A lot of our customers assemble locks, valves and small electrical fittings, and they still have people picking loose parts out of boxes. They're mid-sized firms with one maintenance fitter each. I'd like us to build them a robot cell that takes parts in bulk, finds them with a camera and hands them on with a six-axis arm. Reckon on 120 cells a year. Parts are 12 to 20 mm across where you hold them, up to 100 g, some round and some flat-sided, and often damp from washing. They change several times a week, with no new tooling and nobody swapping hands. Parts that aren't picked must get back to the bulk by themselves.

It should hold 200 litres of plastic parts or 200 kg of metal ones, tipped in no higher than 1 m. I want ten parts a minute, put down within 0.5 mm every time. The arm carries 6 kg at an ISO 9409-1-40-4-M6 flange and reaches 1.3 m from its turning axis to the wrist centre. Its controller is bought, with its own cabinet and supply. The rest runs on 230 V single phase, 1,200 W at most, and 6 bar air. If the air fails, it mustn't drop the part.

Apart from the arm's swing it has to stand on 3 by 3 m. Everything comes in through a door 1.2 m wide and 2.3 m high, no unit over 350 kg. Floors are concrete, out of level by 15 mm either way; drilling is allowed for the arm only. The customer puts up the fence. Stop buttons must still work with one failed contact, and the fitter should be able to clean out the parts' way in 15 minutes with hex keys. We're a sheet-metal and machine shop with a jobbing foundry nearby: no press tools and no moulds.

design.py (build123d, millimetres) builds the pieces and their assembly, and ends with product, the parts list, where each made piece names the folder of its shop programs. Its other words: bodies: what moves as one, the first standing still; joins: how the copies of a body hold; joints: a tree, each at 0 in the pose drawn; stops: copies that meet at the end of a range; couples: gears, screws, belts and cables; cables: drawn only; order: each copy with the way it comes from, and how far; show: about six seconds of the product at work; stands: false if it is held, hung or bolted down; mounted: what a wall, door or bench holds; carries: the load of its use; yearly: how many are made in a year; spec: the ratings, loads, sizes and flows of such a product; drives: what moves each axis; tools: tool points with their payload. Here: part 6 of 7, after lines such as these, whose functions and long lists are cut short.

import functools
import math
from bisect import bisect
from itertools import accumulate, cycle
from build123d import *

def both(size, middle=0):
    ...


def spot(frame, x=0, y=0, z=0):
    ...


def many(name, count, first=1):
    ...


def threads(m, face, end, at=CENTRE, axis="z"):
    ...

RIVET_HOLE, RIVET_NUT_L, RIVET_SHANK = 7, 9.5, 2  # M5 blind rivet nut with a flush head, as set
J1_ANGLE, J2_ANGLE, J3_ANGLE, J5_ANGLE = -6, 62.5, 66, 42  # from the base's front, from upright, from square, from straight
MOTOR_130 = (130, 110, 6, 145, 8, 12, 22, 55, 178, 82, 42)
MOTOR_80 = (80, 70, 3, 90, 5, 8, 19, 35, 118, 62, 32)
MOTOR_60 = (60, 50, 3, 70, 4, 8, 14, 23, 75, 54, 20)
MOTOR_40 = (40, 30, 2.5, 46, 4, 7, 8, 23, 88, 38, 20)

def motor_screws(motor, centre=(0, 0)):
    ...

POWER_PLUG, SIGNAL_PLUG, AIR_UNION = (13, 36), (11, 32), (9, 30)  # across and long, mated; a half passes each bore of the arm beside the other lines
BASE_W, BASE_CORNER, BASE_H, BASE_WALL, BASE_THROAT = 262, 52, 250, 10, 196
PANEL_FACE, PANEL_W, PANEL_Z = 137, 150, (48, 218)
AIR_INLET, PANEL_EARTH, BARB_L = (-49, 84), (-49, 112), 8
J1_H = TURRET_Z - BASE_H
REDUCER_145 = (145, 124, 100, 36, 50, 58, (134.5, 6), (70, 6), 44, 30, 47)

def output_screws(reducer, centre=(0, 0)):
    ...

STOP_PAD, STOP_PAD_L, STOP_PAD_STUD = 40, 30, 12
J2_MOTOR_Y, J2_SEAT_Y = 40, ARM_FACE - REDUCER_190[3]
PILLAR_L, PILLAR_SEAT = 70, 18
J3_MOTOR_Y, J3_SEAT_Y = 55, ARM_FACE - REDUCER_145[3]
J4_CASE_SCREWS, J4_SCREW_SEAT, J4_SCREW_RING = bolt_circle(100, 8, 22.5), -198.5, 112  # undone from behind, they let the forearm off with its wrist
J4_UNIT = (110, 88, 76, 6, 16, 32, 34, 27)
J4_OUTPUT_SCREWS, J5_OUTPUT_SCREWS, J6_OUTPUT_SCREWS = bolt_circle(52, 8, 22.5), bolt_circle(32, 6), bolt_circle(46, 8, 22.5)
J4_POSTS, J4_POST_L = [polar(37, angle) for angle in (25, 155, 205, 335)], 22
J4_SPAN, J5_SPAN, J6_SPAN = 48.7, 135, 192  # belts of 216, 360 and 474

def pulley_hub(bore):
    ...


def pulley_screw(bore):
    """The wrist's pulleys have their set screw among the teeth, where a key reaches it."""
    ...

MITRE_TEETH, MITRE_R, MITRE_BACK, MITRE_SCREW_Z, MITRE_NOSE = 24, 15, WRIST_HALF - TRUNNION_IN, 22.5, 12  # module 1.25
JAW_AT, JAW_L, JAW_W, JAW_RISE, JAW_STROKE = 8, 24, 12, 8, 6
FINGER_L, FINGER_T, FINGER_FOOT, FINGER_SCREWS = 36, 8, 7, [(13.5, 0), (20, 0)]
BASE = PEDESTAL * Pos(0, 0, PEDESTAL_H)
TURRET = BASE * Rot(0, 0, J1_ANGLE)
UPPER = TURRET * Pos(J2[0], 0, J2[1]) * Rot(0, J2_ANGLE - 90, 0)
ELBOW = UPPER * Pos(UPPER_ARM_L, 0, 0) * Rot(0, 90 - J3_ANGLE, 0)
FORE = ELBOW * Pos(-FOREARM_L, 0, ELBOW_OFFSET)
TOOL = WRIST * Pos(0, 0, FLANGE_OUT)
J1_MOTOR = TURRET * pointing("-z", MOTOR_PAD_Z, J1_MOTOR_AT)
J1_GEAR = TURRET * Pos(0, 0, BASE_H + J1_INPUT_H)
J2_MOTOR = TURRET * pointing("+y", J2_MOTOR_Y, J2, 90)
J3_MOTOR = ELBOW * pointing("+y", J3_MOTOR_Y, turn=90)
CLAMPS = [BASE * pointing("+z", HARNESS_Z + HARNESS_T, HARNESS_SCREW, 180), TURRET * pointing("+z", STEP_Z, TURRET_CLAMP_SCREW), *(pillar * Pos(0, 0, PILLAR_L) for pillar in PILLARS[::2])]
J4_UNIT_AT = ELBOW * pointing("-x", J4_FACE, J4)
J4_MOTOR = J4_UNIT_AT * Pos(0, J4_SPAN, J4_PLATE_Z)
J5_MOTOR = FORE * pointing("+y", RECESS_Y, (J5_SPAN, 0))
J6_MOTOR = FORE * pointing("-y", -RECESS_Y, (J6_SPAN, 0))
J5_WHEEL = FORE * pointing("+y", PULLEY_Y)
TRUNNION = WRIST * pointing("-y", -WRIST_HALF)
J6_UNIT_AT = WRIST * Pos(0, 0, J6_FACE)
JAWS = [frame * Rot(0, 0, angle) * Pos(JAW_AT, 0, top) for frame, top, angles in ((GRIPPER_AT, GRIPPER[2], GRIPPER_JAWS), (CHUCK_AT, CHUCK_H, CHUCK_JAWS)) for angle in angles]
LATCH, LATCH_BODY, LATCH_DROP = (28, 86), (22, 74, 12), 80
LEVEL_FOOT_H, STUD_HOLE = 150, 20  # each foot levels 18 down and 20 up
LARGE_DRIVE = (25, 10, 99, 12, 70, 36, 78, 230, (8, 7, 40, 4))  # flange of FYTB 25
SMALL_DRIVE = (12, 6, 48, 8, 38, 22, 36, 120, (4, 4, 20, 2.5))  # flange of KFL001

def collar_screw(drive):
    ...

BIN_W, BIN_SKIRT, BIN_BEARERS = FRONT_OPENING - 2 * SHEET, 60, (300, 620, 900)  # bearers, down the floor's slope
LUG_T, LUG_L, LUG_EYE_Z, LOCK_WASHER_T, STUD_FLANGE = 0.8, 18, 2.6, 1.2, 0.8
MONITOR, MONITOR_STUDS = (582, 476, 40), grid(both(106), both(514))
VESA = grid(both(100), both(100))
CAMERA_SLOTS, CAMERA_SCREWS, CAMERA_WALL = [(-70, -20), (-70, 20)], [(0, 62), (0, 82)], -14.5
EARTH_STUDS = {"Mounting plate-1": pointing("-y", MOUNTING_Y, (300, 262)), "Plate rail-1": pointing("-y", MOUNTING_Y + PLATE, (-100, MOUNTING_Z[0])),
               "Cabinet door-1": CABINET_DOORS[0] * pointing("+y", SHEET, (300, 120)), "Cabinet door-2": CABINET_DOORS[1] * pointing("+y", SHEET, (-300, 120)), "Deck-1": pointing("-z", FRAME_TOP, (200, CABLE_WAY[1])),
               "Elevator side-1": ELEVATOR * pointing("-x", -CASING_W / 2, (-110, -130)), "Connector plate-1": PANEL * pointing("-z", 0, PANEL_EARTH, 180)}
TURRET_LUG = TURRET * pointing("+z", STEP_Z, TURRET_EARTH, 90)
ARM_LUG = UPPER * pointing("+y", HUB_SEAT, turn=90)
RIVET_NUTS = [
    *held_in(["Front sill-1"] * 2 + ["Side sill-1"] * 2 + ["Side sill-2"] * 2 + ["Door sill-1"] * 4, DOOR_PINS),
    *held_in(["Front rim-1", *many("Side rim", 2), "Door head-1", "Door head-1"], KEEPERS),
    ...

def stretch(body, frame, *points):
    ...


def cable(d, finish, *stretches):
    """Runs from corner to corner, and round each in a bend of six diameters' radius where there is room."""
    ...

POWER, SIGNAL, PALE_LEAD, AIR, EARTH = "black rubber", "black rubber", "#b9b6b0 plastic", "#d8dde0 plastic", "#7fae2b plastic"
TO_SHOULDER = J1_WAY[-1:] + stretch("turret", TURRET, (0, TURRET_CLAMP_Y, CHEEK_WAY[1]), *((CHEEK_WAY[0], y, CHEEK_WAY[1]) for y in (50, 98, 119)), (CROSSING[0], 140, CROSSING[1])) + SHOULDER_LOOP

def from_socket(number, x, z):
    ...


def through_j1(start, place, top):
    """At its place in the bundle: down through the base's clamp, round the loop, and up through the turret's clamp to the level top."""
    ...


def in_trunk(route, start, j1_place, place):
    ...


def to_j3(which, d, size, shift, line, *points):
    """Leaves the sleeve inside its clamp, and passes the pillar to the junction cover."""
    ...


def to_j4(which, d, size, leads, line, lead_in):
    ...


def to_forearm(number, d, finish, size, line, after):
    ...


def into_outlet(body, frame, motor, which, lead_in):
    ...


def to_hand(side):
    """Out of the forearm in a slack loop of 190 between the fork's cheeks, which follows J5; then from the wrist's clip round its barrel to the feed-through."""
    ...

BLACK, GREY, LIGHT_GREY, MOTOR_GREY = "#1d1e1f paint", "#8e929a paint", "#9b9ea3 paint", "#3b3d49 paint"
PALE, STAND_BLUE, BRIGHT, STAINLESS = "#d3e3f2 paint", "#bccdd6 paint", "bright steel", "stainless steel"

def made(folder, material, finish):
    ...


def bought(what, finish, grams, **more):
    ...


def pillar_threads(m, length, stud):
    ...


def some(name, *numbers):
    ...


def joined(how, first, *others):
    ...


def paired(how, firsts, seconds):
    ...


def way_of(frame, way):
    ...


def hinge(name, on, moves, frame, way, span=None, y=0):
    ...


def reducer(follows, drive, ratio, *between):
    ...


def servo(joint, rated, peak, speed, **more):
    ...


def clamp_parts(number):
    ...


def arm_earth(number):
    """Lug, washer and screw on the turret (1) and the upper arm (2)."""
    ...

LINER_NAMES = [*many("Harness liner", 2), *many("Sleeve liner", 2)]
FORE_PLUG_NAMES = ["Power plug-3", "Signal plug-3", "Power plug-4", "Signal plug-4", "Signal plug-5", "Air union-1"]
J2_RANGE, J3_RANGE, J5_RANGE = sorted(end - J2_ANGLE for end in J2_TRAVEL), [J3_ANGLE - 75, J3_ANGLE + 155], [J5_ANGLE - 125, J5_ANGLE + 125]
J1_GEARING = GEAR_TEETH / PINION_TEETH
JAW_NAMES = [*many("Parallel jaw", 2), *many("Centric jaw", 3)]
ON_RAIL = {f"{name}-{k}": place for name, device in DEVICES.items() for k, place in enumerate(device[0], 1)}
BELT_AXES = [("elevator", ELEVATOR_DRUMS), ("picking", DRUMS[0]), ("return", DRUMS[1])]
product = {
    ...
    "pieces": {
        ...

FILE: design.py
        "J2 case screw": {"bought": "ISO4762 M8x35"},
        "J2 motor": bought("AC servomotor 130 frame, 220 V 1.5 kW, 4.8 N m, with 24 V brake and 17-bit absolute encoder", MOTOR_GREY, 6300, material="aluminium"),
        "J2 brake": bought("AC servomotor 130 frame, 220 V 1.5 kW, 4.8 N m, with 24 V brake and 17-bit absolute encoder", "zinc steel", 900, material="steel"),
        "J2 encoder": bought("AC servomotor 130 frame, 220 V 1.5 kW, 4.8 N m, with 24 V brake and 17-bit absolute encoder", MOTOR_GREY, 250, material="aluminium"),
        "J2 rotor": bought("AC servomotor 130 frame, 220 V 1.5 kW, 4.8 N m, with 24 V brake and 17-bit absolute encoder", BRIGHT, 1700, material="steel", threads=threads(6, MOTOR_130[7], MOTOR_130[7] - 16)),
        "J2 motor screw": {"bought": "ISO4762 M8x25"},
        "J2 output screw": {"bought": "ISO4762 M10x30"},
        "J2 stop pad": bought("stop buffer 40 x 30, solid polyurethane of 95 Shore A on a plate with an M8 stud", "black rubber", 65, material="rubber",
                              threads=[{"male": True, "d": 8, "pitch": 1.25, "from": [0, 0, 0], "to": [0, 0, -STOP_PAD_STUD]}]),
        "Buffer": bought("stop buffer 22 x 30, polyurethane on a steel core with a full foot", "black plastic", 45, material="steel"),
        "Buffer screw": {"bought": "ISO4762 M8x30"},
        "Upper arm": made("upper_arm", "ductile iron", GREY),
        "Core plug": bought("cup plug 42, steel", "#6b7075 paint", 20, material="steel"),
        "Shoulder cap": made("shoulder_cap", "steel DC01", GREY),
        "Elbow cap": made("elbow_cap", "steel DC01", GREY),
        "Hub cap screw": {"bought": "ISO7380 M4x8"},
        "Grommet": bought("rubber grommet for a 40 mm hole", "black rubber", 4.5, material="rubber EPDM"),
        "Elbow housing": made("elbow_housing", "aluminium A356", LIGHT_GREY),
        "J3 reducer case": bought("two-stage cycloidal reducer 20 E, 121 to 1, 167 N m", "grey steel", 1900, material="alloy steel"),
        "J3 reducer carrier": bought("two-stage cycloidal reducer 20 E, 121 to 1, 167 N m", BRIGHT, 2700, material="alloy steel", threads=threads(10, 0, -18, output_screws(REDUCER_145))),
        "J3 input gear": bought("two-stage cycloidal reducer 20 E, 121 to 1, 167 N m", BRIGHT, 180, material="alloy steel"),
        "J3 input gear screw": {"bought": "ISO4762 M6x20"},
        "J3 O-ring": bought("O-ring 120 x 2, NBR", "black rubber", 1.5, material="rubber NBR"),
        "J3 shaft seal": bought("radial shaft seal 30 x 47 x 7, NBR", "black rubber", 12, material="rubber NBR"),
        "J3 case screw": {"bought": "ISO4762 M6x30"},
        "J3 motor": bought("AC servomotor 80 frame, 220 V 750 W, 2.4 N m, with 24 V brake, 17-bit absolute encoder and flying leads", MOTOR_GREY, 2300, material="aluminium"),
        "J3 brake": bought("AC servomotor 80 frame, 220 V 750 W, 2.4 N m, with 24 V brake, 17-bit absolute encoder and flying leads", "zinc steel", 450, material="steel"),
        "J3 encoder": bought("AC servomotor 80 frame, 220 V 750 W, 2.4 N m, with 24 V brake, 17-bit absolute encoder and flying leads", MOTOR_GREY, 150, material="aluminium"),
        "J3 rotor": bought("AC servomotor 80 frame, 220 V 750 W, 2.4 N m, with 24 V brake, 17-bit absolute encoder and flying leads", BRIGHT, 650, material="steel", threads=threads(6, MOTOR_80[7], MOTOR_80[7] - 16)),
        "J3 motor screw": {"bought": "ISO4762 M5x16"},
        "J3 output screw": {"bought": "ISO4762 M10x30"},
        "Junction cover": made("junction_cover", "PA12", "black plastic"),
        "Junction cover screw": bought("thread-forming screw for plastics 4 x 30, socket head", "zinc steel", 3, material="steel", threads=[{"male": True, "d": 4, "pitch": -1.8, "from": [0, 0, 0], "to": [0, 0, -30]}]),
        "Web grommet": bought("slit rubber grommet for a 20 mm hole, long sleeve", "black rubber", 6, material="rubber EPDM"),
        "Junction grommet": bought("slit rubber grommet for a 20 mm hole", "black rubber", 2.7, material="rubber EPDM"),
        "Housing grommet": bought("rubber grommet for a 25 mm hole", "black rubber", 2.6, material="rubber EPDM"),
        "Harness pillar": bought("hexagon spacer M8 x 70, male and female, steel", "zinc steel", 79, material="steel", threads=pillar_threads(8, PILLAR_L, 12)),
        "J4 reducer housing": bought("strain wave reducer, hollow unit 25, 50 to 1, 39 N m", "grey steel", 850, material="alloy steel", threads=threads(4, -J4_UNIT[5], 11 - J4_UNIT[5], J4_POSTS) + threads(4, -J4_UNIT[4], -J4_UNIT[3], J4_CASE_SCREWS)),
        "J4 flexspline": bought("strain wave reducer, hollow unit 25, 50 to 1, 39 N m", BRIGHT, 300, material="alloy steel", threads=threads(5, 0, -6.5, J4_OUTPUT_SCREWS)),
        "J4 wave generator": bought("strain wave reducer, hollow unit 25, 50 to 1, 39 N m", BRIGHT, 290, material="alloy steel"),
        "J4 case screw": {"bought": "ISO4762 M4x20"},
        "J4 cable tube": made("j4_cable_tube", "aluminium 6061-T6", "aluminium"),
        "J4 cable bush": bought("slit rubber cable bush, 21 x 12.5 x 12", "black rubber", 3.4, material="rubber EPDM"),
        "J4 pulley": bought("flanged pulley of 48 teeth for a 3M belt, bore 34", "aluminium", 45, material="aluminium", threads=threads(4, pulley_hub(34) / 2, 34 / 2, [(0, pulley_screw(34))], "x")),
        "Pulley set screw": {"bought": "ISO4026 M4x5"},
        "J4 post": bought("hexagon spacer M4 x 22, male and female, steel", "zinc steel", 7, material="steel", threads=pillar_threads(4, J4_POST_L, 8)),
        "J4 motor plate": made("j4_motor_plate", "mild steel S235", "zinc steel"),
        "J4 plate screw": {"bought": "ISO4762 M4x12"},
        "J4 motor": bought("AC servomotor 60 frame, 220 V 200 W, 0.64 N m, with 24 V brake, 17-bit absolute encoder and flying leads", MOTOR_GREY, 800, material="aluminium", threads=threads(4, 0, -MOTOR_60[5], motor_screws(MOTOR_60))),
        "J4 brake": bought("AC servomotor 60 frame, 220 V 200 W, 0.64 N m, with 24 V brake, 17-bit absolute encoder and flying leads", "zinc steel", 200, material="steel"),
        "J4 encoder": bought("AC servomotor 60 frame, 220 V 200 W, 0.64 N m, with 24 V brake, 17-bit absolute encoder and flying leads", MOTOR_GREY, 70, material="aluminium"),
        "J4 rotor": bought("AC servomotor 60 frame, 220 V 200 W, 0.64 N m, with 24 V brake, 17-bit absolute encoder and flying leads", BRIGHT, 230, material="steel"),
        "J4 motor screw": {"bought": "ISO7380 M4x10"},
        "Motor pulley": bought("pulley of 30 teeth for a 3M belt, one flange, bore 14", "aluminium", 22, material="aluminium", threads=threads(4, pulley_hub(14) / 2, 14 / 2, [(0, pulley_screw(14))], "x")),
        "J4 belt": bought("timing belt HTD 3M, 9 wide, endless, 216 long", "black rubber", 6, material="rubber CR"),
        "Rear cover": made("rear_cover", "aluminium 5052-H32", "#5b5a58 paint"),
        "Rear cover screw": {"bought": "ISO7380 M4x12"},
        "Forearm": made("forearm", "aluminium A356", GREY),
        "J4 output screw": {"bought": "ISO4762 M5x18"},
        "Fork plug": bought("ribbed rubber plug for a 62 mm hole", "#8e929a rubber", 21, material="rubber EPDM"),
        "Root plug": bought("ribbed rubber plug for a 50 mm hole", "#8e929a rubber", 14, material="rubber EPDM"),
        "Fork grommet": bought("slit rubber grommet for a 13 mm hole", "black rubber", 1.4, material="rubber EPDM"),
        "Forearm cover": made("forearm_cover", "PA12", GREY),
        "Forearm cover screw": {"bought": "ISO4762 M4x12"},
        "J5 motor": bought("AC servomotor 60 frame, 220 V 200 W, 0.64 N m, with 24 V brake, 17-bit absolute encoder and flying leads", MOTOR_GREY, 800, material="aluminium", threads=threads(4, 0, -MOTOR_60[5], motor_screws(MOTOR_60))),
        "J5 brake": bought("AC servomotor 60 frame, 220 V 200 W, 0.64 N m, with 24 V brake, 17-bit absolute encoder and flying leads", "zinc steel", 200, material="steel"),
        "J5 encoder": bought("AC servomotor 60 frame, 220 V 200 W, 0.64 N m, with 24 V brake, 17-bit absolute encoder and flying leads", MOTOR_GREY, 70, material="aluminium"),
        "J5 rotor": bought("AC servomotor 60 frame, 220 V 200 W, 0.64 N m, with 24 V brake, 17-bit absolute encoder and flying leads", BRIGHT, 230, material="steel"),
        "J5 motor plate": made("j5_motor_plate", "mild steel S235", "zinc steel"),
        "J5 motor screw": {"bought": "ISO7380 M4x10"},
        "J5 plate screw": {"bought": "ISO7380 M4x10"},
        "J6 motor": bought("AC servomotor 40 frame, 220 V 100 W, 0.32 N m, with 24 V brake, 17-bit absolute encoder and flying leads", MOTOR_GREY, 450, material="aluminium", threads=threads(4, 0, -MOTOR_40[5], motor_screws(MOTOR_40))),
        "J6 brake": bought("AC servomotor 40 frame, 220 V 100 W, 0.32 N m, with 24 V brake, 17-bit absolute encoder and flying leads", "zinc steel", 80, material="steel"),
        "J6 encoder": bought("AC servomotor 40 frame, 220 V 100 W, 0.32 N m, with 24 V brake, 17-bit absolute encoder and flying leads", MOTOR_GREY, 40, material="aluminium"),
        "J6 rotor": bought("AC servomotor 40 frame, 220 V 100 W, 0.32 N m, with 24 V brake, 17-bit absolute encoder and flying leads", BRIGHT, 110, material="steel"),
        "J6 motor plate": made("j6_motor_plate", "mild steel S235", "zinc steel"),
        "J6 motor screw": {"bought": "ISO7380 M4x10"},
        "J6 plate screw": {"bought": "ISO7380 M4x10"},
        "Wrist pulley": bought("flanged pulley of 30 teeth for a 3M belt, bore 8", "aluminium", 22, material="aluminium", threads=threads(4, pulley_hub(8) / 2, 8 / 2, [(0, pulley_screw(8))], "x")),
        "J5 pulley": bought("flanged pulley of 30 teeth for a 3M belt, without a hub, bore 8", "aluminium", 18, material="aluminium", threads=threads(4, pulley_hub(8) / 2, 8 / 2, [(0, pulley_screw(8))], "x")),
        "J5 pulley shim": bought("shim ring 8 x 11 x 1.5", BRIGHT, 0.5, material="steel"),
        "J5 belt": bought("timing belt HTD 3M, 9 wide, endless, 360 long", "black rubber", 9, material="rubber CR"),
        "J6 belt": bought("timing belt HTD 3M, 9 wide, endless, 474 long", "black rubber", 12, material="rubber CR"),
        "J5 reducer housing": bought("strain wave reducer, flat unit 17 with its input shaft on two ball bearings, 80 to 1, 22 N m", "grey steel", 310, material="alloy steel"),
        "J5 flexspline": bought("strain wave reducer, flat unit 17 with its input shaft on two ball bearings, 80 to 1, 22 N m", BRIGHT, 130, material="alloy steel", threads=threads(4, 0, -6.5, J5_OUTPUT_SCREWS)),
        "J5 wave generator": bought("strain wave reducer, flat unit 17 with its input shaft on two ball bearings, 80 to 1, 22 N m", BRIGHT, 50, material="alloy steel"),
        "J5 bearing outer ring": bought("strain wave reducer, flat unit 17 with its input shaft on two ball bearings, 80 to 1, 22 N m", BRIGHT, 5, material="bearing steel"),
        "J5 bearing inner ring": bought("strain wave reducer, flat unit 17 with its input shaft on two ball bearings, 80 to 1, 22 N m", BRIGHT, 2, material="bearing steel"),
        "J5 case screw": {"bought": "ISO4762 M3x12"},
        "Wrist body": made("wrist_body", "aluminium A356", GREY),
        "J5 output screw": {"bought": "ISO4762 M4x16"},
        "Trunnion": made("trunnion", "steel C45", BRIGHT),
        "Trunnion screw": {"bought": "ISO4762 M3x16"},
        "Wrist bearing outer ring": bought("deep groove ball bearing 6812-2RS, 60 x 78 x 10", BRIGHT, 65, material="bearing steel"),
        "Wrist bearing inner ring": bought("deep groove ball bearing 6812-2RS, 60 x 78 x 10", BRIGHT, 40, material="bearing steel"),
        "Shaft bearing outer ring": bought("deep groove ball bearing 698-2RS, 8 x 19 x 6", BRIGHT, 5, material="bearing steel"),
        "Shaft bearing inner ring": bought("deep groove ball bearing 698-2RS, 8 x 19 x 6", BRIGHT, 2, material="bearing steel"),
        "Shaft washer": bought("shim ring 8 x 11 x 0.5", BRIGHT, 0.2, material="steel"),
        "Cross shaft": made("cross_shaft", "steel C45", BRIGHT),
        "J6 bearing sleeve": made("j6_bearing_sleeve", "aluminium 6061-T6", "aluminium"),
        "J6 shaft": made("j6_shaft", "steel C45", BRIGHT),
        "Mitre gear": bought("mitre gear, module 1.25, 24 teeth, hardened, bore 8", "blackened steel", 38, material="steel", threads=threads(4, 9, 4, [(0, MITRE_SCREW_Z)], "x")),
        "Mitre set screw": {"bought": "ISO4026 M4x5"},
        "J6 reducer housing": bought("strain wave reducer, flat unit 17, 50 to 1, 16 N m", "blackened steel", 310, material="alloy steel"),
        "J6 flexspline": bought("strain wave reducer, flat unit 17, 50 to 1, 16 N m", BRIGHT, 130, material="alloy steel", threads=threads(4, 0, -6.5, J6_OUTPUT_SCREWS)),
        "J6 wave generator": bought("strain wave reducer, flat unit 17, 50 to 1, 16 N m", BRIGHT, 42, material="alloy steel"),
        "J6 generator washer": bought("large washer ISO 7093, 4.3 x 12 x 1", "zinc steel", 0.8, material="steel"),
        "J6 generator screw": {"bought": "ISO7380 M4x10"},
        "J6 case screw": {"bought": "ISO4762 M3x12"},
        "Wrist clip": bought("saddle clip for two 4 mm lines", "black plastic", 1.3, material="PA6"),
        "Wrist clip screw": {"bought": "ISO4762 M3x16"},
        "Tool flange": made("tool_flange", "steel C45", "blackened steel"),
        "Tool flange screw": {"bought": "ISO4762 M4x10"},
        "Swivel rotor": bought("rotary feed-through ISO 9409-1-40, one air way 1 MPa and twelve slip rings 24 V 1 A", "aluminium", 130, material="aluminium"),
        "Swivel stator": bought("rotary feed-through ISO 9409-1-40, one air way 1 MPa and twelve slip rings 24 V 1 A", "aluminium", 55, material="aluminium"),
        "Stator screw": {"bought": "ISO4762 M3x45"},
        "Centring ring": made("centring_ring", "steel C45", "blackened steel"),
        "Tool dowel": {"bought": "ISO2338 6x14"},
        "Gripper bracket": made("gripper_bracket", "aluminium 6061-T6", "aluminium"),
        "Bracket screw": {"bought": "ISO4762 M6x40"},
        "Parallel gripper": bought("parallel gripper, air cylinder of bore 20, 12 mm stroke, 100 N at 0.6 MPa, with two reed switches", "aluminium", 420, material="aluminium"),
        "Gripper screw": {"bought": "ISO4762 M5x35"},
        "Centric gripper": bought("three-jaw centric gripper, air cylinder of bore 50, 6 mm a jaw, 180 N at 0.6 MPa, with two reed switches", "#8d8d8b paint", 700, material="aluminium"),
        "Parallel jaw": bought("parallel gripper, air cylinder of bore 20, 12 mm stroke, 100 N at 0.6 MPa, with two reed switches", BRIGHT, 40, material="steel", threads=threads(3, JAW_RISE, JAW_RISE - 7, FINGER_SCREWS)),
        "Centric jaw": bought("three-jaw centric gripper, air cylinder of bore 50, 6 mm a jaw, 180 N at 0.6 MPa, with two reed switches", BRIGHT, 40, material="steel", threads=threads(3, JAW_RISE, JAW_RISE - 7, FINGER_SCREWS)),
        "Finger": made("finger", "steel C45", BRIGHT),
        "Finger screw": {"bought": "ISO4762 M3x12"},
        "Gripper valves": bought("manifold of two miniature 5/2 latching solenoid valves with an inlet check valve and sensor sockets, 24 V 1 W, 0.7 MPa, 4 mm ports", "aluminium", 60, material="aluminium"),
        "Valve screw": {"bought": "ISO4762 M4x25"},
        "Pedestal leg": made("pedestal_leg", "mild steel S235", STAND_BLUE),
        "Pedestal rail": made("pedestal_rail", "mild steel S235", STAND_BLUE),
        "Pedestal brace": made("pedestal_brace", "mild steel S235", STAND_BLUE),
        "Top plate": made("top_plate", "mild steel S235", STAND_BLUE),
        "Sole plate": made("sole_plate", "mild steel S235", STAND_BLUE),
        "Hopper post": made("hopper_post", "mild steel S235", PALE),
        "Hopper pillar": made("hopper_pillar", "mild steel S235", PALE),
        "Front sill": made("front_sill", "mild steel S235", PALE),
        "Side sill": made("side_sill", "mild steel S235", PALE),
        "Cross sill": made("cross_sill", "mild steel S235", PALE),
        "Front rim": made("front_rim", "stainless steel 304", STAINLESS),
        "Side rim": made("side_rim", "stainless steel 304", STAINLESS),
        "Rear rim": made("rear_rim", "stainless steel 304", STAINLESS),
        "Hopper back": made("hopper_back", "steel DC01", PALE),
        "Foot pad": made("foot_pad", "mild steel S235", PALE),
        "Levelling foot": bought("levelling foot M16 x 125, 100 mm base", "chrome", 520, material="steel", threads=[{"male": True, "d": 16, "pitch": 2, "from": [0, 0, 36], "to": [0, 0, LEVEL_FOOT_H]}]),
        "Lock nut": {"bought": "ISO4035 M16"},
        "Bin floor": made("bin_floor", "stainless steel 304", STAINLESS),
        "Bin side": made("bin_side", "stainless steel 304", STAINLESS),
        "Bin bearer": made("bin_bearer", "stainless steel 304", STAINLESS),
        "Right bin back": made("right_bin_back", "stainless steel 304", STAINLESS),
        "Left bin back": made("left_bin_back", "stainless steel 304", STAINLESS),
        "Right deflector": made("right_deflector", "stainless steel 304", STAINLESS),
        "Left deflector": made("left_deflector", "stainless steel 304", STAINLESS),
        "Baffle": made("baffle", "stainless steel 304", STAINLESS),
        "Elevator side": made("elevator_side", "stainless steel 304", STAINLESS),
        "Bearing pad": made("bearing_pad", "mild steel S235", PALE),
        "Take-up plate": made("take_up_plate", "mild steel S235", PALE),
        "Take-up stud": bought("weld stud ISO 13918 PT M8 x 25", "copper", 10, material="mild steel S235", threads=[{"male": True, "d": 8, "pitch": 1.25, "from": [0, 0, STUD_FLANGE], "to": [0, 0, 25]}]),
        "Take-up washer": bought("hardened clamping washer DIN 6340, 8.4 x 23 x 4", "blackened steel", 11, material="steel C45"),
        "Take-up nut": {"bought": "ISO4032 M8"},
        "Jack lug": made("jack_lug", "mild steel S235", PALE),
        "Jack screw": {"bought": "ISO4017 M8x55"},
        "Jack nut": {"bought": "ISO4032 M8"},
        "Elevator cover": made("elevator_cover", "steel DC01", PALE),
        "Elevator back": made("elevator_back", "stainless steel 304", STAINLESS),
        "Elevator skirt": made("elevator_skirt", "stainless steel 304", STAINLESS),
        "Boot": made("boot", "stainless steel 304", STAINLESS),
        "Boot shoe": made("boot_shoe", "stainless steel 304", STAINLESS),
        "Elevator hatch": made("elevator_hatch", "stainless steel 304", STAINLESS),
        "Boot screw": {"bought": "ISO4762 M5x16"},
        "Elevator bed": made("elevator_bed", "stainless steel 304", STAINLESS),
        "Discharge chute": made("discharge_chute", "stainless steel 304", "#3c3f42 paint"),
        "Chute lid": made("chute_lid", "steel DC01", "#3c3f42 paint"),
        "Chute lid screw": {"bought": "ISO7380 M5x12"},
        "Elevator head drum": made("elevator_head_drum", "steel C45", BRIGHT),
        "Elevator tail drum": made("elevator_tail_drum", "steel C45", BRIGHT),
        "Elevator belt": bought("cleated conveyor belt with a hinge-pin joint, polyurethane on polyester fabric, 200 wide with 14 free beside the cleats, 3545 long", "#2f3a2a rubber", 3300, material="rubber"),
        "Elevator bearing": bought("two-bolt flange bearing unit, bore 25, with set screw", BLACK, 450, material="cast iron"),
        "Elevator bearing insert": bought("two-bolt flange bearing unit, bore 25, with set screw", BRIGHT, 170, material="bearing steel", threads=threads(4, LARGE_DRIVE[0] / 2 + 5, LARGE_DRIVE[0] / 2, [collar_screw(LARGE_DRIVE)], "x")),
        "Collar screw": {"bought": "ISO4026 M4x5"},
        "Elevator gearmotor": bought("worm gear motor, hollow shaft 25, 230 V 200 W, 30 to 1, 25 N m", "#2b2724 paint", 6400, material="aluminium"),
        "Elevator worm wheel": bought("worm gear motor, hollow shaft 25, 230 V 200 W, 30 to 1, 25 N m", BRIGHT, 700, material="steel"),
        "Elevator key": bought("parallel key DIN 6885 A 8 x 7 x 40", BRIGHT, 17, material="steel"),
        "Elevator washer": {"bought": "ISO7089 M10"},
        "Elevator screw": {"bought": "ISO4762 M10x25"},
        "Cabinet post": made("cabinet_post", "mild steel S235", PALE),
        "Long rail": made("long_rail", "mild steel S235", PALE),
        "Door sill": made("door_sill", "mild steel S235", PALE),
        "Door head": made("door_head", "mild steel S235", PALE),
        "Mullion": made("mullion", "mild steel S235", PALE),
        "Tunnel sill": made("tunnel_sill", "mild steel S235", PALE),
        "Plate rail": made("plate_rail", "mild steel S235", PALE),
        "Deck rail": made("deck_rail", "mild steel S235", PALE),
        "Cross rail": made("cross_rail", "mild steel S235", PALE),
        "Belt bearer": made("belt_bearer", "mild steel S235", PALE),
        "Apron": made("apron", "steel DC01", PALE),
        "Cabinet side": made("cabinet_side", "steel DC01", PALE),
        "Cabinet floor": made("cabinet_floor", "steel DC01", PALE),
        "Partition": made("partition", "steel DC01", PALE),
        "Partition grommet": bought("rubber membrane grommet for a 40 mm hole", "black rubber", 4.5, material="rubber EPDM"),
        "Cabinet back": made("cabinet_back", "steel DC01", PALE),
        "Rivet nut": bought("blind rivet nut M5, knurled, with a flush head", "zinc steel", 1.4, material="steel", threads=threads(5, -RIVET_SHANK, -RIVET_NUT_L)),
        "Bay cover": made("bay_cover", "steel DC01", PALE),
        "Bay cover screw": {"bought": "ISO7380 M5x12"},
        "Front door": made("front_door", "steel DC01", PALE),
        "Side door": made("side_door", "steel DC01", PALE),
        "Cabinet door": made("cabinet_door", "steel DC01", PALE),
        "Door pin": bought("screw-in locating pin M5, 8.5 collar, 16 high", "zinc steel", 6, material="steel", threads=[{"male": True, "d": 5, "pitch": 0.8, "from": [0, 0, 0], "to": [0, 0, -10]}]),
        "Stay eye": bought("swaged eye M5 for 2 mm wire rope, with a snap link", STAINLESS, 1.6, material="stainless steel 304"),
        "Keeper": {"bought": "ISO4762 M5x12"},
        "Latch handle": bought("flush paddle handle 28 x 86 with key lock, zinc", "#55575a paint", 90, material="zinc", threads=threads(5, LATCH_BODY[2], 1, axis="y")),
        "Latch pawl": bought("slam latch with a sprung bolt of 6 mm stroke", "zinc steel", 190, material="zinc"),
        "Latch screw": {"bought": "ISO4762 M5x16"},
        "Picking rail": made("picking_rail", "aluminium 6063-T6", "aluminium"),
        "Picking bed": made("picking_bed", "stainless steel 304", STAINLESS),
        "Picking guard": made("picking_guard", "stainless steel 304", "#55575a paint"),
        "Picking skirt": made("picking_skirt", "stainless steel 304", "#55575a paint"),
        "Picking bed screw": {"bought": "ISO7380 M5x25"},
        "Picking head drum": made("picking_head_drum", "steel C45", BRIGHT),
        "Picking tail drum": made("picking_tail_drum", "steel C45", BRIGHT),
        "Picking belt": bought("conveyor belt with a hinge-pin joint, polyurethane on polyester fabric, 250 wide, 1718 long", "#3b3d35 rubber", 1050, material="rubber"),
        "Belt key": bought("parallel key DIN 6885 A 4 x 4 x 20", BRIGHT, 2.5, material="steel"),
        "Return rail": made("return_rail", "aluminium 6063-T6", "aluminium"),
        "Return bed": made("return_bed", "stainless steel 304", STAINLESS),
        "Return guard": made("return_guard", "stainless steel 304", "#55575a paint"),
        "Return skirt": made("return_skirt", "stainless steel 304", "#55575a paint"),
        "Return bed screw": {"bought": "ISO7380 M5x25"},
        "Return head drum": made("return_head_drum", "steel C45", BRIGHT),
        "Return tail drum": made("return_tail_drum", "steel C45", BRIGHT),
        "Return belt": bought("conveyor belt with a hinge-pin joint, polyurethane on polyester fabric, 140 wide, 2315 long", "#3f5a32 rubber", 780, material="rubber"),
        "Tail plate": made("tail_plate", "mild steel S235", "zinc steel"),
        "Tail plate screw": {"bought": "ISO4017 M6x16"},
        "Tail block": made("tail_block", "mild steel S235", "zinc steel"),
        "Tail block screw": {"bought": "ISO4762 M5x20"},
        "Tail jack screw": {"bought": "ISO4026 M6x25"},
        "Belt bearing": bought("two-bolt flange bearing unit, bore 12, with set screw", "aluminium", 50, material="zinc"),
        "Belt bearing insert": bought("two-bolt flange bearing unit, bore 12, with set screw", BRIGHT, 32, material="bearing steel", threads=threads(4, SMALL_DRIVE[0] / 2 + 5, SMALL_DRIVE[0] / 2, [collar_screw(SMALL_DRIVE)], "x")),
        "Belt gearmotor": bought("worm gear motor with encoder, hollow shaft 12, 24 V 90 W, 25 to 1, 5 N m", BLACK, 1100, material="aluminium"),
        "Belt worm wheel": bought("worm gear motor with encoder, hollow shaft 12, 24 V 90 W, 25 to 1, 5 N m", BRIGHT, 130, material="steel"),
        "Belt bearing screw": {"bought": "ISO4762 M6x14"},
        "Belt gearmotor screw": {"bought": "ISO4762 M6x16"},
        "Conveyor foot": made("conveyor_foot", "aluminium 6063-T6", "aluminium"),
        "Foot side screw": {"bought": "ISO7380 M5x12"},
        "Foot screw": {"bought": "ISO4762 M5x16"},
        "Deck": made("deck", "steel DC01", PALE),
        "Nip guard": made("nip_guard", "steel DC01", PALE),
        "Riser grommet": bought("rubber grommet for a 40 mm hole", "black rubber", 4.5, material="rubber EPDM"),
        "Deck screw": {"bought": "ISO7380 M5x12"},
        "Deck strip": made("deck_strip", "steel DC01", PALE),
        "Deck strip screw": {"bought": "ISO7380 M5x12"},
        "Housing left": made("housing_left", "steel DC01", PALE),
        "Monitor panel": made("monitor_panel", "steel DC01", PALE),
        "Side window": made("side_window", "acrylic", "#5c5d5e plastic"),
        "Window screw": {"bought": "ISO7380 M5x16"},
        "Housing lid": made("housing_lid", "steel DC01", PALE),
        "Lid screw": {"bought": "ISO7380 M5x12"},
        "Hood floor": made("hood_floor", "steel DC01", PALE),
        "Hood beam": made("hood_beam", "mild steel S235", PALE),
        "Hood top": made("hood_top", "steel DC01", PALE),
        "Hood hatch": made("hood_hatch", "steel DC01", PALE),
        "Hood hatch screw": {"bought": "ISO7380 M5x12"},
        "Hood grommet": bought("rubber grommet for a 9 mm hole", "black rubber", 0.5, material="rubber EPDM"),
        "Cable clip": bought("self-adhesive cable clip 19 x 19", "grey plastic", 1.2, material="PA6"),
        "Hood front": made("hood_front", "steel DC01", PALE),
        "Hood back": made("hood_back", "steel DC01", PALE),
        "Light": bought("flat LED top light with a camera hole, 24 V 30 W", "#3a3a3c paint", 2600, material="aluminium", threads=threads(4, 0, -10, CAMERA_SLOTS)),
        "Light screw": {"bought": "ISO4762 M5x25"},
        "Camera bracket": made("camera_bracket", "aluminium 5052-H32", "aluminium"),
        "Camera bracket screw": {"bought": "ISO4762 M4x10"},
        "Camera": bought("GigE camera, 5 megapixels, 24 V 3 W, with 12 mm C-mount lens", BLACK, 170, material="aluminium", threads=threads(3, CAMERA_WALL, CAMERA_WALL + 6, CAMERA_SCREWS, "x")),
        "Camera screw": {"bought": "ISO4762 M3x8"},
        "Monitor": bought("open-frame monitor, 28 inch, 24 V 40 W, VESA 100", "#17211d plastic", 6500, material="ABS", threads=threads(4, MONITOR[2], MONITOR[2] - 9, VESA, "y")),
        "Monitor bracket": made("monitor_bracket", "steel DC01", PALE),
        "Monitor screw": {"bought": "ISO4762 M4x10"},
        "Weld stud": bought("weld stud ISO 13918 PT M5 x 12", "copper", 2, material="mild steel S235", threads=[{"male": True, "d": 5, "pitch": 0.8, "from": [0, 0, STUD_FLANGE], "to": [0, 0, 12]}]),
        "Monitor nut": {"bought": "ISO4032 M5"},
        "Feed slide": made("feed_slide", "stainless steel 304", STAINLESS),
        "Slide leg": made("slide_leg", "stainless steel 304", STAINLESS),
        "Slide screw": {"bought": "ISO4762 M5x16"},
        "Mounting plate": made("mounting_plate", "galvanised steel DX51D", "zinc steel"),
        "Mounting plate screw": {"bought": "ISO4762 M5x12"},
        "DIN rail": bought("top hat rail EN 60715, 35 x 7.5, 620 long", "zinc steel", 210, material="steel"),
        "DIN rail screw": {"bought": "ISO7380 M5x12"},
        "Earth stud": bought("earthing weld stud M5 x 12", "copper", 2, material="mild steel S235", threads=[{"male": True, "d": 5, "pitch": 0.8, "from": [0, 0, STUD_FLANGE], "to": [0, 0, 12]}]),
        "Earth lug": bought("ring cable lug M5, 2.5 mm2, tinned", "zinc steel", 1, material="copper"),
        "Earth lock washer": bought("serrated lock washer DIN 6798 A 5.3", "zinc steel", 0.4, material="steel"),
        "Earth nut": {"bought": "ISO4032 M5"},
        "Earth screw": {"bought": "ISO4762 M5x10"},
        "Breaker": bought("two-pole circuit breaker, 230 V 10 A, with rail clip", "white plastic", 240, material="PC V0"),
        "Contactor": bought("three-pole contactor 230 V 12 A, poles safely separated, mirror contact, 24 V coil, with rail clip", "dark grey plastic", 480, material="PC V0"),
        "Safety relay": bought("safety relay, 24 V, four two-channel inputs, monitored reset, four safety contacts and a signal contact, with rail clip", "yellow plastic", 360, material="PC V0"),
        "Power supply": bought("power supply 230 V to 24 V 20 A 480 W, with rail clip", "grey plastic", 1500, material="PC V0"),
        "Logic controller": bought("logic controller 24 V, 24 inputs, 16 outputs, Ethernet, with rail clip", "dark grey plastic", 550, material="PC V0"),
        "Terminals": bought("terminal blocks 4 mm2, with a fuse for each 24 V branch, with rail clip", "grey plastic", 250, material="PC V0"),
        "Inverter": bought("frequency inverter 230 V 400 W with motor protection, with rail clip", "dark grey plastic", 900, material="PC V0"),
        "Belt drive": bought("brushless motor controller 24 V 10 A, with rail clip", "dark grey plastic", 280, material="PC V0"),
        "Earth terminals": bought("earth terminal block, ten ways, with rail clip", "#7fae2b plastic", 130, material="PC V0"),
        "Vision computer": bought("fanless vision computer, 24 V 60 W, with rail clip", "black plastic", 2200, material="PC V0"),
        "End bracket": bought("screwed end bracket for a 35 mm rail, with rail clip", "grey plastic", 15, material="PC V0"),
        "Stop button": bought("emergency stop button 22 mm, two break contacts, 24 V 3 A", "red plastic", 70, material="PA6", threads=[{"male": True, "d": 22, "pitch": 1.5, "from": [0, 0, 0], "to": [0, 0, -14]}]),
        "Reset button": bought("push button 22 mm, one make contact, 24 V 3 A", "blue plastic", 40, material="PA6", threads=[{"male": True, "d": 22, "pitch": 1.5, "from": [0, 0, 0], "to": [0, 0, -14]}]),
        "Stop station": bought("emergency stop button in a slim box, two break contacts, 24 V 3 A", "red plastic", 90, material="PA6"),
        "Station stud": bought("weld stud ISO 13918 PT M5 x 12, A2", STAINLESS, 2, material="stainless steel 304", threads=[{"male": True, "d": 5, "pitch": 0.8, "from": [0, 0, STUD_FLANGE], "to": [0, 0, 12]}]),
        "Station nut": {"bought": "ISO4032 M5"},
        "Main switch": bought("two-pole switch-disconnector 230 V 25 A, with shrouded terminals and an earth terminal", "dark grey plastic", 160, material="PC V0", threads=[{"male": False, "d": 22, "pitch": 1.5, "from": [0, 0, 0], "to": [0, 0, 16]}]),
        "Isolator knob": bought("padlockable rotary knob for a 22 mm hole", "red plastic", 70, material="PA6", threads=[{"male": True, "d": 22, "pitch": 1.5, "from": [0, 0, 0], "to": [0, 0, -14]}]),
        "Chute sensor": bought("photoelectric sensor M12, 24 V 0.5 W", "nickel", 25, material="brass", threads=[{"male": True, "d": 12, "pitch": 1, "from": [0, 0, 0], "to": [0, 0, -10]}]),
        "Sensor nut": bought("lock nut M12 x 1", "nickel", 4, material="brass", threads=[{"male": False, "d": 12, "pitch": 1, "from": [0, 0, 0], "to": [0, 0, 4]}]),
        "Cable gland": bought("cable gland M20", "black plastic", 12, material="PA6", threads=[{"male": True, "d": 20, "pitch": 1.5, "from": [0, 0, 0], "to": [0, 0, -10]}]),
        "Gland nut": bought("lock nut M20 x 1.5", "black plastic", 3, material="PA6", threads=[{"male": False, "d": 20, "pitch": 1.5, "from": [0, 0, 0], "to": [0, 0, 6]}]),
        "Button nut": bought("panel nut M22 x 1.5", "black plastic", 3, material="PA6", threads=[{"male": False, "d": 22, "pitch": 1.5, "from": [0, 0, 0], "to": [0, 0, 6]}]),
    },
    "bodies": {
        "frame": ["Base-1"],
        "turret": ["J1 reducer carrier-1", "J1 face O-ring-1", "Turret-1", *many("J1 carrier screw", 8), "J1 cable tube-1", "J1 seal plate-1", "J1 motor seal-1", "Seal plate O-ring-1", "J1 motor-1", "J1 brake-1", "J1 encoder-1",
            *many("J1 motor screw", 4), "Stop pin-1", "Pin buffer-1", "Stop pin screw-1", "Cheek grommet-1", *many("Grease plug", 2), "Breather-1", "J2 reducer case-1", "J2 O-ring-1", "J2 shaft seal-1",
            *many("J2 case screw", 12), "J2 motor-1", "J2 brake-1", "J2 encoder-1", *many("J2 motor screw", 4), *many("J2 stop pad", 2), *arm_earth(1),
            "Harness pillar-1", *clamp_parts(2), *clamp_parts(3)],
        "J1 gear": ["J1 reducer input-1", "Centre gear-1", "J1 shaft seal-1", *many("Centre gear screw", 6)],
        "J1 rotor": ["J1 rotor-1", "Pinion-1", "Pinion set screw-1"],
        "upper arm": ["J2 reducer carrier-1", *many("J2 output screw", 8), "Upper arm-1", *many("Core plug", 2), "Buffer-1", "Buffer screw-1", "Shoulder cap-1",
            "Elbow cap-1", *many("Hub cap screw", 8), *many("Grommet", 2), "J3 reducer carrier-1", *many("J3 output screw", 6), *arm_earth(2)],
        "J2 rotor": ["J2 input gear-1", "J2 input gear screw-1", "J2 rotor-1"],
        "elbow": ["Elbow housing-1", "J3 reducer case-1", "J3 O-ring-1", "J3 shaft seal-1", *many("J3 case screw", 12), "J3 motor-1", "J3 brake-1", "J3 encoder-1",
            *many("J3 motor screw", 4), *many("Buffer", 2, 2), *many("Buffer screw", 2, 2), *many("Grease plug", 2, 3), *many("Harness pillar", 2, 2), *clamp_parts(4), *many("Power plug", 2), *many("Signal plug", 2),
            "Junction cover-1", *many("Junction cover screw", 2), "Web grommet-1", "Junction grommet-1", "Housing grommet-1",
            "J4 reducer housing-1", *many("J4 case screw", 8), *many("J4 post", 4), "J4 motor plate-1", *many("J4 plate screw", 4), "J4 motor-1", "J4 brake-1", "J4 encoder-1",
            *many("J4 motor screw", 4), "J4 belt-1", "Rear cover-1", *many("Rear cover screw", 4)],
        "J3 rotor": ["J3 input gear-1", "J3 input gear screw-1", "J3 rotor-1"],
        "forearm": ["J4 flexspline-1", "J4 cable tube-1", "J4 cable bush-1", *FORE_PLUG_NAMES, "Forearm-1", *many("J4 output screw", 8), "Fork plug-1", "Root plug-1", "Fork grommet-1", *many("Forearm cover", 2),
            *many("Forearm cover screw", 6), "J5 motor-1", "J5 brake-1", "J5 encoder-1", "J5 motor plate-1", *many("J5 motor screw", 4), *many("J5 plate screw", 4), "J6 motor-1",
            "J6 brake-1", "J6 encoder-1", "J6 motor plate-1", *many("J6 motor screw", 4), *many("J6 plate screw", 4), "J5 belt-1", "J6 belt-1", "J5 reducer housing-1",
            "J5 bearing outer ring-2", *many("J5 case screw", 8), "Wrist bearing outer ring-1"],
        "J4 input": ["J4 wave generator-1", "J4 pulley-1", "Pulley set screw-1"],
        "J4 rotor": ["J4 rotor-1", "Motor pulley-1", "Pulley set screw-2"],
        "J5 rotor": ["J5 rotor-1", "Motor pulley-2", "Pulley set screw-3"],
        "J6 rotor": ["J6 rotor-1", "Wrist pulley-1", "Pulley set screw-5"],
        "J5 input": ["J5 pulley-1", "J5 pulley shim-1", "Pulley set screw-4", "J5 wave generator-1", *many("J5 bearing inner ring", 2)],
        "cross shaft": ["Wrist pulley-2", "Pulley set screw-6", *many("Shaft bearing inner ring", 2), "Shaft washer-1", "Cross shaft-1", "Mitre gear-1", "Mitre set screw-1"],
        "wrist": ["J5 flexspline-1", "J5 bearing outer ring-1", "Wrist body-1", *many("J5 output screw", 6), "Trunnion-1", *many("Trunnion screw", 6), "Wrist bearing inner ring-1",
            *many("Shaft bearing outer ring", 4), "J6 bearing sleeve-1", "J6 reducer housing-1", *many("J6 case screw", 6), "Wrist clip-1", "Wrist clip screw-1", "Swivel stator-1", *many("Stator screw", 2)],
        "J6 input": ["Mitre gear-2", "Mitre set screw-2", "J6 shaft-1", *many("Shaft bearing inner ring", 2, 3), "J6 wave generator-1", "J6 generator washer-1", "J6 generator screw-1"],
        "flange": ["J6 flexspline-1", "Tool flange-1", *many("Tool flange screw", 8), "Swivel rotor-1", "Centring ring-1", *many("Tool dowel", 2), "Gripper bracket-1", *many("Bracket screw", 4), "Parallel gripper-1",
            *many("Gripper screw", 5), "Centric gripper-1", "Gripper valves-1", *many("Valve screw", 2)],
        "jaw 1": ["Parallel jaw-1", "Finger-1", "Finger screw-1", "Finger screw-2"],
        "jaw 2": ["Parallel jaw-2", "Finger-2", "Finger screw-3", "Finger screw-4"],
        "jaw 3": ["Centric jaw-1", "Finger-3", "Finger screw-5", "Finger screw-6"],
        "jaw 4": ["Centric jaw-2", "Finger-4", "Finger screw-7", "Finger screw-8"],
        "jaw 5": ["Centric jaw-3", "Finger-5", "Finger screw-9", "Finger screw-10"],
        "elevator head": ["Elevator head drum-1", "Elevator bearing insert-1", "Collar screw-1", "Elevator worm wheel-1", "Elevator key-1"],
        "elevator tail": ["Elevator tail drum-1", "Elevator bearing insert-2", "Elevator bearing insert-3", "Collar screw-2", "Collar screw-3"],
        "picking head": ["Picking head drum-1", "Belt key-1", "Belt bearing insert-1", "Collar screw-4", "Belt worm wheel-1"],
        "picking tail": ["Picking tail drum-1", "Belt bearing insert-2", "Belt bearing insert-3", "Collar screw-5", "Collar screw-6"],
        "return head": ["Return head drum-1", "Belt key-2", "Belt bearing insert-4", "Collar screw-7", "Belt worm wheel-2"],
        "return tail": ["Return tail drum-1", "Belt bearing insert-5", "Belt bearing insert-6", "Collar screw-8", "Collar screw-9"],
    },
    "joins": [
        # pedestal
        *joined("weld", "Top plate-1", *many("Pedestal leg", 4), *many("Pedestal rail", 4)), *paired("weld", many("Pedestal leg", 4), some("Sole plate", 4, 3, 1, 2)),
        *(join for leg, pair in enumerate(((2, 3), (1, 2), (3, 4), (1, 4)), 1) for join in joined("weld", f"Pedestal leg-{leg}", *some("Pedestal rail", *pair), *some("Pedestal brace", *pair))),
        # hopper and elevator; stainless is welded to mild steel with 309L filler, and passivated with paste
        *joined("weld", "Hopper post-1", "Front sill-1", "Side sill-2", "Front rim-1", "Side rim-2", "Foot pad-1"), *joined("weld", "Hopper post-2", "Front sill-1", "Side sill-1", "Front rim-1", "Side rim-1", "Foot pad-3"),
        *joined("weld", "Hopper pillar-1", "Side sill-2", "Cross sill-2", "Side rim-2", "Hopper back-1", "Foot pad-2"), *joined("weld", "Hopper pillar-2", "Side sill-1", "Cross sill-2", "Side rim-1", "Hopper back-1", "Foot pad-4"),
        *joined("weld", "Cross sill-1", *many("Side sill", 2), *many("Elevator side", 2)), *joined("weld", "Cross sill-2", "Hopper back-1"),

        *joined("weld", "Front rim-1", *many("Side rim", 2), "Bin floor-1"), *joined("weld", "Rear rim-1", *many("Side rim", 2), *many("Elevator side", 2)),
        *joined("weld", "Bin side-1", "Side rim-2", "Bin floor-1", "Baffle-1", "Left deflector-1"), *joined("weld", "Bin side-2", "Side rim-1", "Bin floor-1", "Baffle-1", "Right deflector-1"),
        *(join for bearer in many("Bin bearer", len(BIN_BEARERS)) for join in joined("weld", bearer, *many("Bin side", 2), "Bin floor-1")), *paired("weld", many("Bearing pad", 2), some("Elevator side", 2, 1)),
        *(join for k, hand in enumerate(("Left", "Right"), 1) for join in joined("weld", f"{hand} bin back-1", "Bin floor-1", f"Bin side-{k}", f"Elevator side-{k}", f"{hand} deflector-1")),
        *joined("weld", "Bin floor-1", "Left deflector-1", "Right deflector-1"), *joined("weld", "Boot-1", "Boot shoe-1"),
        *(join for k in (1, 2) for join in joined("weld", f"Elevator side-{k}", f"Jack lug-{k}", *many("Take-up stud", 4, 4 * k - 3))),
        *(join for side in many("Elevator side", 2) for join in joined("weld", side, "Elevator cover-1", "Elevator back-1", *many("Elevator bed", 2), "Discharge chute-1")), *paired("weld", many("Elevator side", 2), many("Elevator skirt", 2)),
        # cabinet
        *(join for k in (1, 2) for join in joined("weld", f"Cabinet post-{k}", *some("Long rail", 1, 3), "Door sill-1", "Door head-1", "Tunnel sill-1", "Deck rail-1", *some("Cross rail", k, k + 2), "Apron-1", f"Cabinet side-{k}", f"Foot pad-{3 + 2 * k}")),
        *(join for k in (1, 2) for join in joined("weld", f"Cabinet post-{k + 2}", "Cabinet back-1", *some("Long rail", 2, 4, 5), *many("Plate rail", 2), "Deck rail-2", *some("Cross rail", k, k + 2), f"Cabinet side-{k}", f"Foot pad-{4 + 2 * k}")),
        *paired("weld", many("Long rail", 2), some("Foot pad", 9, 10)), *joined("weld", "Long rail-3", *many("Belt bearer", 2)), *joined("weld", "Long rail-4", *many("Belt bearer", 2)),
        *joined("weld", "Mullion-1", "Door sill-1", "Door head-1"), *joined("weld", "Cabinet floor-1", *many("Cross rail", 2)), *joined("weld", "Apron-1", "Tunnel sill-1", "Deck rail-1"),
        *(join for name in ("Picking", "Return") for join in paired("weld", many(f"{name} guard", 2), many(f"{name} skirt", 2))), *joined("weld", "Partition-1", "Door head-1", "Long rail-5"),
        *joined("weld", "Cabinet back-1", *some("Long rail", 2, 4, 5), "Deck rail-2"),
        # upper housing and hood
        *joined("weld", "Deck-1", "Housing left-1", "Monitor panel-1", "Nip guard-1"), *joined("weld", "Monitor panel-1", *many("Weld stud", 4)), *joined("weld", "Hood top-1", "Hood front-1", "Hood back-1"),
        *joined("weld", "Hood floor-1", "Housing left-1", "Monitor panel-1", *many("Hood beam", 2), "Hood top-1", "Hood front-1", "Hood back-1"), *joined("weld", "Feed slide-1", "Slide leg-1"),
        # arm
        *joined("press", "Top plate-1", *many("Base dowel", 2)), *joined("weld", "Connector plate-1", "Harness bracket-1"), *joined("press", "Centre gear-1", "J1 shaft seal-1"),
        *joined("glue", "Turret-1", "J1 cable tube-1"), *joined("press", "Turret-1", "J2 shaft seal-1"), *joined("press", "Upper arm-1", *many("Core plug", 2)),
        *joined("press", "Elbow housing-1", "J3 shaft seal-1"), *joined("glue", "J4 flexspline-1", "J4 cable tube-1"), *joined("press", "J4 cable tube-1", "J4 cable bush-1"), *joined("press", "Forearm-1", "Fork plug-1", "Root plug-1", "Wrist bearing outer ring-1"),
        *joined("press", "Trunnion-1", "Wrist bearing inner ring-1", *many("Shaft bearing outer ring", 2)), *joined("press", "Cross shaft-1", *many("Shaft bearing inner ring", 2)), *joined("press", "Tool flange-1", "Tool dowel-1"),
        *joined("glue", "Wrist body-1", "J6 bearing sleeve-1"), *joined("press", "J6 bearing sleeve-1", *many("Shaft bearing outer ring", 2, 3)), *joined("press", "J6 shaft-1", *many("Shaft bearing inner ring", 2, 3)),
        *joined("press", "Swivel rotor-1", "Tool dowel-2"), *joined("glue", "Stop pin-1", "Pin buffer-1"), *joined("press", "J1 seal plate-1", "J1 motor seal-1"),
        *(join for half in ("Clamp jaw", "Clamp cap") for join in paired("clamp", many(half, len(CLAMPS)), LINER_NAMES)),
        # doors and electrics
        *([f"Rivet nut-{k}", host, "crimp"] for k, (host, _) in enumerate(RIVET_NUTS, 1)),
        *paired("weld", many("Earth stud", len(EARTH_STUDS)), EARTH_STUDS),
        *joined("weld", "Side rim-2", *many("Station stud", 2)), *joined("glue", "Hood front-1", *many("Cable clip", 2)),
        *paired("snap", many("Latch pawl", 5), many("Keeper", 5)),  # the bolt doesn't bend: it slides back on its spring
        *([name, f"DIN rail-{rail + 1}", "clamp"] for name, (rail, _) in ON_RAIL.items()),
    ],
    "joints": [
        hinge("J1", "frame", "turret", TURRET * Pos(0, 0, BASE_H + J1_H / 2), "+z", [-165 - J1_ANGLE, 165 - J1_ANGLE]),
        hinge("J1 gear", "turret", "J1 gear", J1_GEAR, "+z"),
        hinge("J1 rotor", "turret", "J1 rotor", J1_MOTOR, "-z"),
        hinge("J2", "turret", "upper arm", UPPER, "+y", J2_RANGE, J2_SEAT_Y),
        hinge("J2 rotor", "turret", "J2 rotor", J2_MOTOR, "+z"),
        hinge("J3", "upper arm", "elbow", ELBOW, "+y", J3_RANGE, J3_SEAT_Y),
        hinge("J3 rotor", "elbow", "J3 rotor", J3_MOTOR, "+z"),
        hinge("J4", "elbow", "forearm", J4_UNIT_AT, "+z", [-170, 170]),
        hinge("J4 input", "elbow", "J4 input", J4_UNIT_AT, "+z"),
        hinge("J4 rotor", "elbow", "J4 rotor", J4_MOTOR, "+z"),
        hinge("J5", "forearm", "wrist", FORE, "+y", J5_RANGE),
        hinge("J5 input", "forearm", "J5 input", J5_WHEEL, "+z"),
        hinge("J5 rotor", "forearm", "J5 rotor", J5_MOTOR, "+z"),
        hinge("J6", "wrist", "flange", J6_UNIT_AT, "+z", [-360, 360]),
        hinge("J6 input", "wrist", "J6 input", J6_UNIT_AT, "+z"),
        hinge("cross shaft", "wrist", "cross shaft", TRUNNION, "+z"),
        hinge("J6 rotor", "forearm", "J6 rotor", J6_MOTOR, "+z"),
        *({"name": f"jaw {k}", "type": "slide", "on": "flange", "moves": f"jaw {k}", "at": spot(jaw, JAW_L / 2), "axis": way_of(jaw, "+x"), "range": list(both(JAW_STROKE))} for k, jaw in enumerate(JAWS, 1)),
        *(hinge(f"{name} {end}", "frame", f"{name} {end}", drum, "+z") for name, drums in BELT_AXES for end, drum in zip(("head", "tail"), drums)),
    ],
    "stops": [{"joint": f"jaw {k}", "at": end, "between": [jaw, jaw.split()[0] + " gripper-1"]} for k, jaw in enumerate(JAW_NAMES, 1) for end in both(JAW_STROKE)],
    "couples": [
        reducer("J1 gear", "J1", -32.5, "J1 reducer input-1", "J1 reducer carrier-1"),
        {"follows": "J1 rotor", "drive": "J1 gear", "ratio": -J1_GEARING, "between": ["Pinion-1", "Centre gear-1"]},
        reducer("J2 rotor", "J2", 121, "J2 input gear-1", "J2 reducer carrier-1"),
        reducer("J3 rotor", "J3", -121, "J3 input gear-1", "J3 reducer carrier-1"),
        reducer("J4 input", "J4", -50, "J4 wave generator-1", "J4 flexspline-1"),
        {"follows": "J4 rotor", "drive": "J4 input", "between": ["Motor pulley-1", "J4 pulley-1"], "belt": "J4 belt-1"},
        reducer("J5 input", "J5", -80, "J5 wave generator-1", "J5 flexspline-1"),
        {"follows": "J5 rotor", "drive": "J5 input", "between": ["Motor pulley-2", "J5 pulley-1"], "belt": "J5 belt-1"},
        reducer("J6 input", "J6", -50, "J6 wave generator-1", "J6 flexspline-1"),
        {"follows": "cross shaft", "drive": "J6 input", "ratio": -1, "between": ["Mitre gear-1", "Mitre gear-2"]},
        {"follows": "J6 rotor", "drive": "cross shaft", "between": ["Wrist pulley-1", "Wrist pulley-2"], "belt": "J6 belt-1"},
        *({"follows": f"{name} tail", "drive": f"{name} head", "between": [f"{name.title()} tail drum-1", f"{name.title()} head drum-1"], "belt": f"{name.title()} belt-1"} for name, _ in BELT_AXES),
    ],
    "drives": [
        servo("J1", 400, 980, 200), servo("J2", 400, 1000, 190), servo("J3", 167, 412, 200), servo("J4", 36, 98, 380), servo("J5", 22, 43, 360), servo("J6", 11, 33, 600, **{"with": "J5"}),
        # One piston in each gripper moves all of its jaws together
        *({"joint": f"jaw {k}", "by": [jaw.split()[0] + " gripper-1", jaw], "rated": 50 if k < 3 else 60, "peak": 50 if k < 3 else 60, "speed": 60} for k, jaw in enumerate(JAW_NAMES, 1)),
        {"joint": "elevator head", "by": ["Elevator gearmotor-1", "Elevator worm wheel-1"], "rated": 25, "peak": 45, "speed": 280},
        *({"joint": f"{name} head", "by": [f"Belt gearmotor-{k}", f"Belt worm wheel-{k}"], "rated": 5, "peak": 10, "speed": 720} for k, name in enumerate(("picking", "return"), 1)),
    ],
    "tools": [{"on": "Tool flange-1", "at": spot(TOOL), "payload_kg": 6}],
    "carries": [{"on": ["Bin floor-1"], "newtons": 2000}],
    # Arm, from its controller (left out) through the two sockets on the base:
    #   220 V three-phase from six servo amplifiers, power socket: J1 and J2 8 A (24 A peak, 1.5 mm2), J3 4.2 A (13 A peak, 0.75 mm2), J4 and J5 1.6 A, J6 1 A (0.5 mm2); each cable has an earth core.
    #   The arm's cables are torsion-rated, with thin-wall ETFE cores (1.3 across at 0.5 mm2).
    #   24 V 3 A from six brake outputs: one pair in each motor's power cable. The controller's contactors cut amplifiers and brakes on a stop.
    #   5 V 1 A from the amplifiers' encoder inputs, signal socket: one screened cable to each encoder; 3.6 V back-up from the battery board to the same socket.
    #   24 V 0.5 A from the controller's tool outputs and inputs, signal socket: one cable of twelve cores, through the feed-through's twelve slip rings, to the two valves on the hand,
    #   and from there one to each gripper's reed switches. The valves' coils take four cores, the switches four, 24 V and 0 V two; two are spare.
    #   Air 0.6 MPa: inlet on the base, one tube through the feed-through to the valves, which vent where they stand; two tubes to each gripper.
    #   Earth: from the power socket to the base, the turret and the upper arm; elbow and forearm through the earth cores of their motors.
    #   The harness is made up and tested with its plugs on, and drawn in from the base a plug at a time, those of the J1 and J2 motors (26 across) first.
    #   The motors of J3 to J6 and the feed-through have flying leads, which meet it at the in-line plugs; unplugged there, a motor or the whole forearm comes off.
    # Feeder, 230 V 10 A through the first gland to the lockable main switch, and from there to the breaker; the terminals carry 24 V only:
    #   230 V through two poles of both contactors, in series, to the inverter: elevator 1.1 A, with an earth core.
    #   24 V 20 A from the power supply, through the terminals' fuses: safety relay, logic controller with the chute's sensor, vision computer 2.5 A with its monitor 1.7 A and camera 0.2 A,
    #   light 1.3 A, and through the third pole of both contactors the two belt drives, 4 A each with their encoders.
    # Stop circuit, two channels throughout:
    #   Each of the three stop buttons has its own cable to an input of the safety relay. The fourth input comes from the arm's controller: the stop of its pendant and the gate of the user's fence.
    #   Two of the relay's contacts drop the two contactors, whose mirror contacts it watches. The other two open the external stop input of the arm's controller, by the cable through the third gland.
    #   Its signal contact makes the logic controller cancel its run commands. Nothing restarts until the reset button is pressed and let go.
    #   The link cable through the second gland carries only the picking data and handshakes.
    "cables": [
        cable(10, POWER, through_j1(from_socket(0, -8, 160), (4.1, -5.3), 434), stretch("turret", TURRET, (140, -30, 434)), into_outlet("turret", J1_MOTOR, MOTOR_130, 0, 45)),
        cable(4, SIGNAL, through_j1(from_socket(1, -8, 160), (9.5, -0.8), 520), stretch("turret", TURRET, (90, -30, 555)), into_outlet("turret", J1_MOTOR, MOTOR_130, 1, 30)),
        cable(8, POWER, through_j1(from_socket(0, 0, 160), (-4.8, -6), 426), stretch("turret", TURRET, (-81, -11.5, 424), (-84, -110, 410), (-140, -130, 352)), into_outlet("turret", J2_MOTOR, MOTOR_130, 0, 44)),
        cable(4, SIGNAL, through_j1(from_socket(1, 0, 160), (-9.5, -2.2), 440), stretch("turret", TURRET, (-81, -4, 440), (-84, -150, 425), (-115, -175, 378)), into_outlet("turret", J2_MOTOR, MOTOR_130, 1, 44)),
        *to_j3(0, 6, POWER_PLUG, -2.5, (from_socket(0, -8, 142), (-4.6, 7.4), (-3.9, 3.7)), (-66, -56, -10), (-56, -40, -76)),
        *to_j3(1, 4, SIGNAL_PLUG, 3, (from_socket(1, -8, 142), (-0.2, 9.7), (0.3, 6.3)), (-62, -82, 10), (-46, -82, -66)),
        *to_j4(0, 5, POWER_PLUG, (24, 16), (from_socket(0, 0, 142), (-8.5, 3.6), (-5.6, -1.6)), 18),
        *to_j4(1, 4, SIGNAL_PLUG, (30, 25), (from_socket(1, 0, 142), (-6, -0.2), (-3.3, -5.4)), 13),
        *to_forearm(0, 5, POWER, POWER_PLUG, (from_socket(0, 8, 142), (-1.6, -0.4), (1.2, -5.7)), stretch("forearm", FORE, (230, 2.5, 31), (J5_SPAN + 6, 2.5, 33))),
        *to_forearm(1, 4, SIGNAL, SIGNAL_PLUG, (from_socket(1, 8, 142), (5.3, 1.6), (5.2, -3.7)), stretch("forearm", FORE, (230, -14, 29), (168, -22, 29), (J5_SPAN + 4, -34, 29))),
        *to_forearm(2, 5, POWER, POWER_PLUG, (from_socket(0, 0, 124), (7.4, 5.6), (5.8, 0.8)), into_outlet("forearm", J6_MOTOR, MOTOR_40, 0, 50)),
        *to_forearm(3, 4, SIGNAL, SIGNAL_PLUG, (from_socket(1, 0, 124), (2.9, 5.1), (1.4, 1.9)), stretch("forearm", FORE, (227, 18, 0)) + into_outlet("forearm", J6_MOTOR, MOTOR_40, 1, 14)),
        *to_forearm(4, 4, SIGNAL, SIGNAL_PLUG, (from_socket(1, 8, 124), (-0.9, 4), (-1.2, -1.2)), to_hand(1)),
        *to_forearm(5, 4, AIR, AIR_UNION, (stretch("frame", BASE, (PANEL_FACE - 2 - BARB_L, *AIR_INLET), (PANEL_FACE - 40, *AIR_INLET), (PANEL_FACE - 70, -40, 116)), (3.8, 9), (4, 4.9)), to_hand(-1)),
        cable(3, EARTH, through_j1(from_socket(0, 8, 160), (-0.2, -10.2), 456), stretch("turret", TURRET_LUG, (0, 29, 70), (0, 29, LUG_EYE_Z), (0, LUG_L, LUG_EYE_Z))),
        cable(3, EARTH, in_trunk(TO_SHOULDER, from_socket(0, -8, 124), (1.8, 1.8), (2.3, -1.7)), stretch("upper arm", ARM_LUG, (0, 0, 34), (0, 30, 26), (0, 30, LUG_EYE_Z), (0, LUG_L, LUG_EYE_Z))),
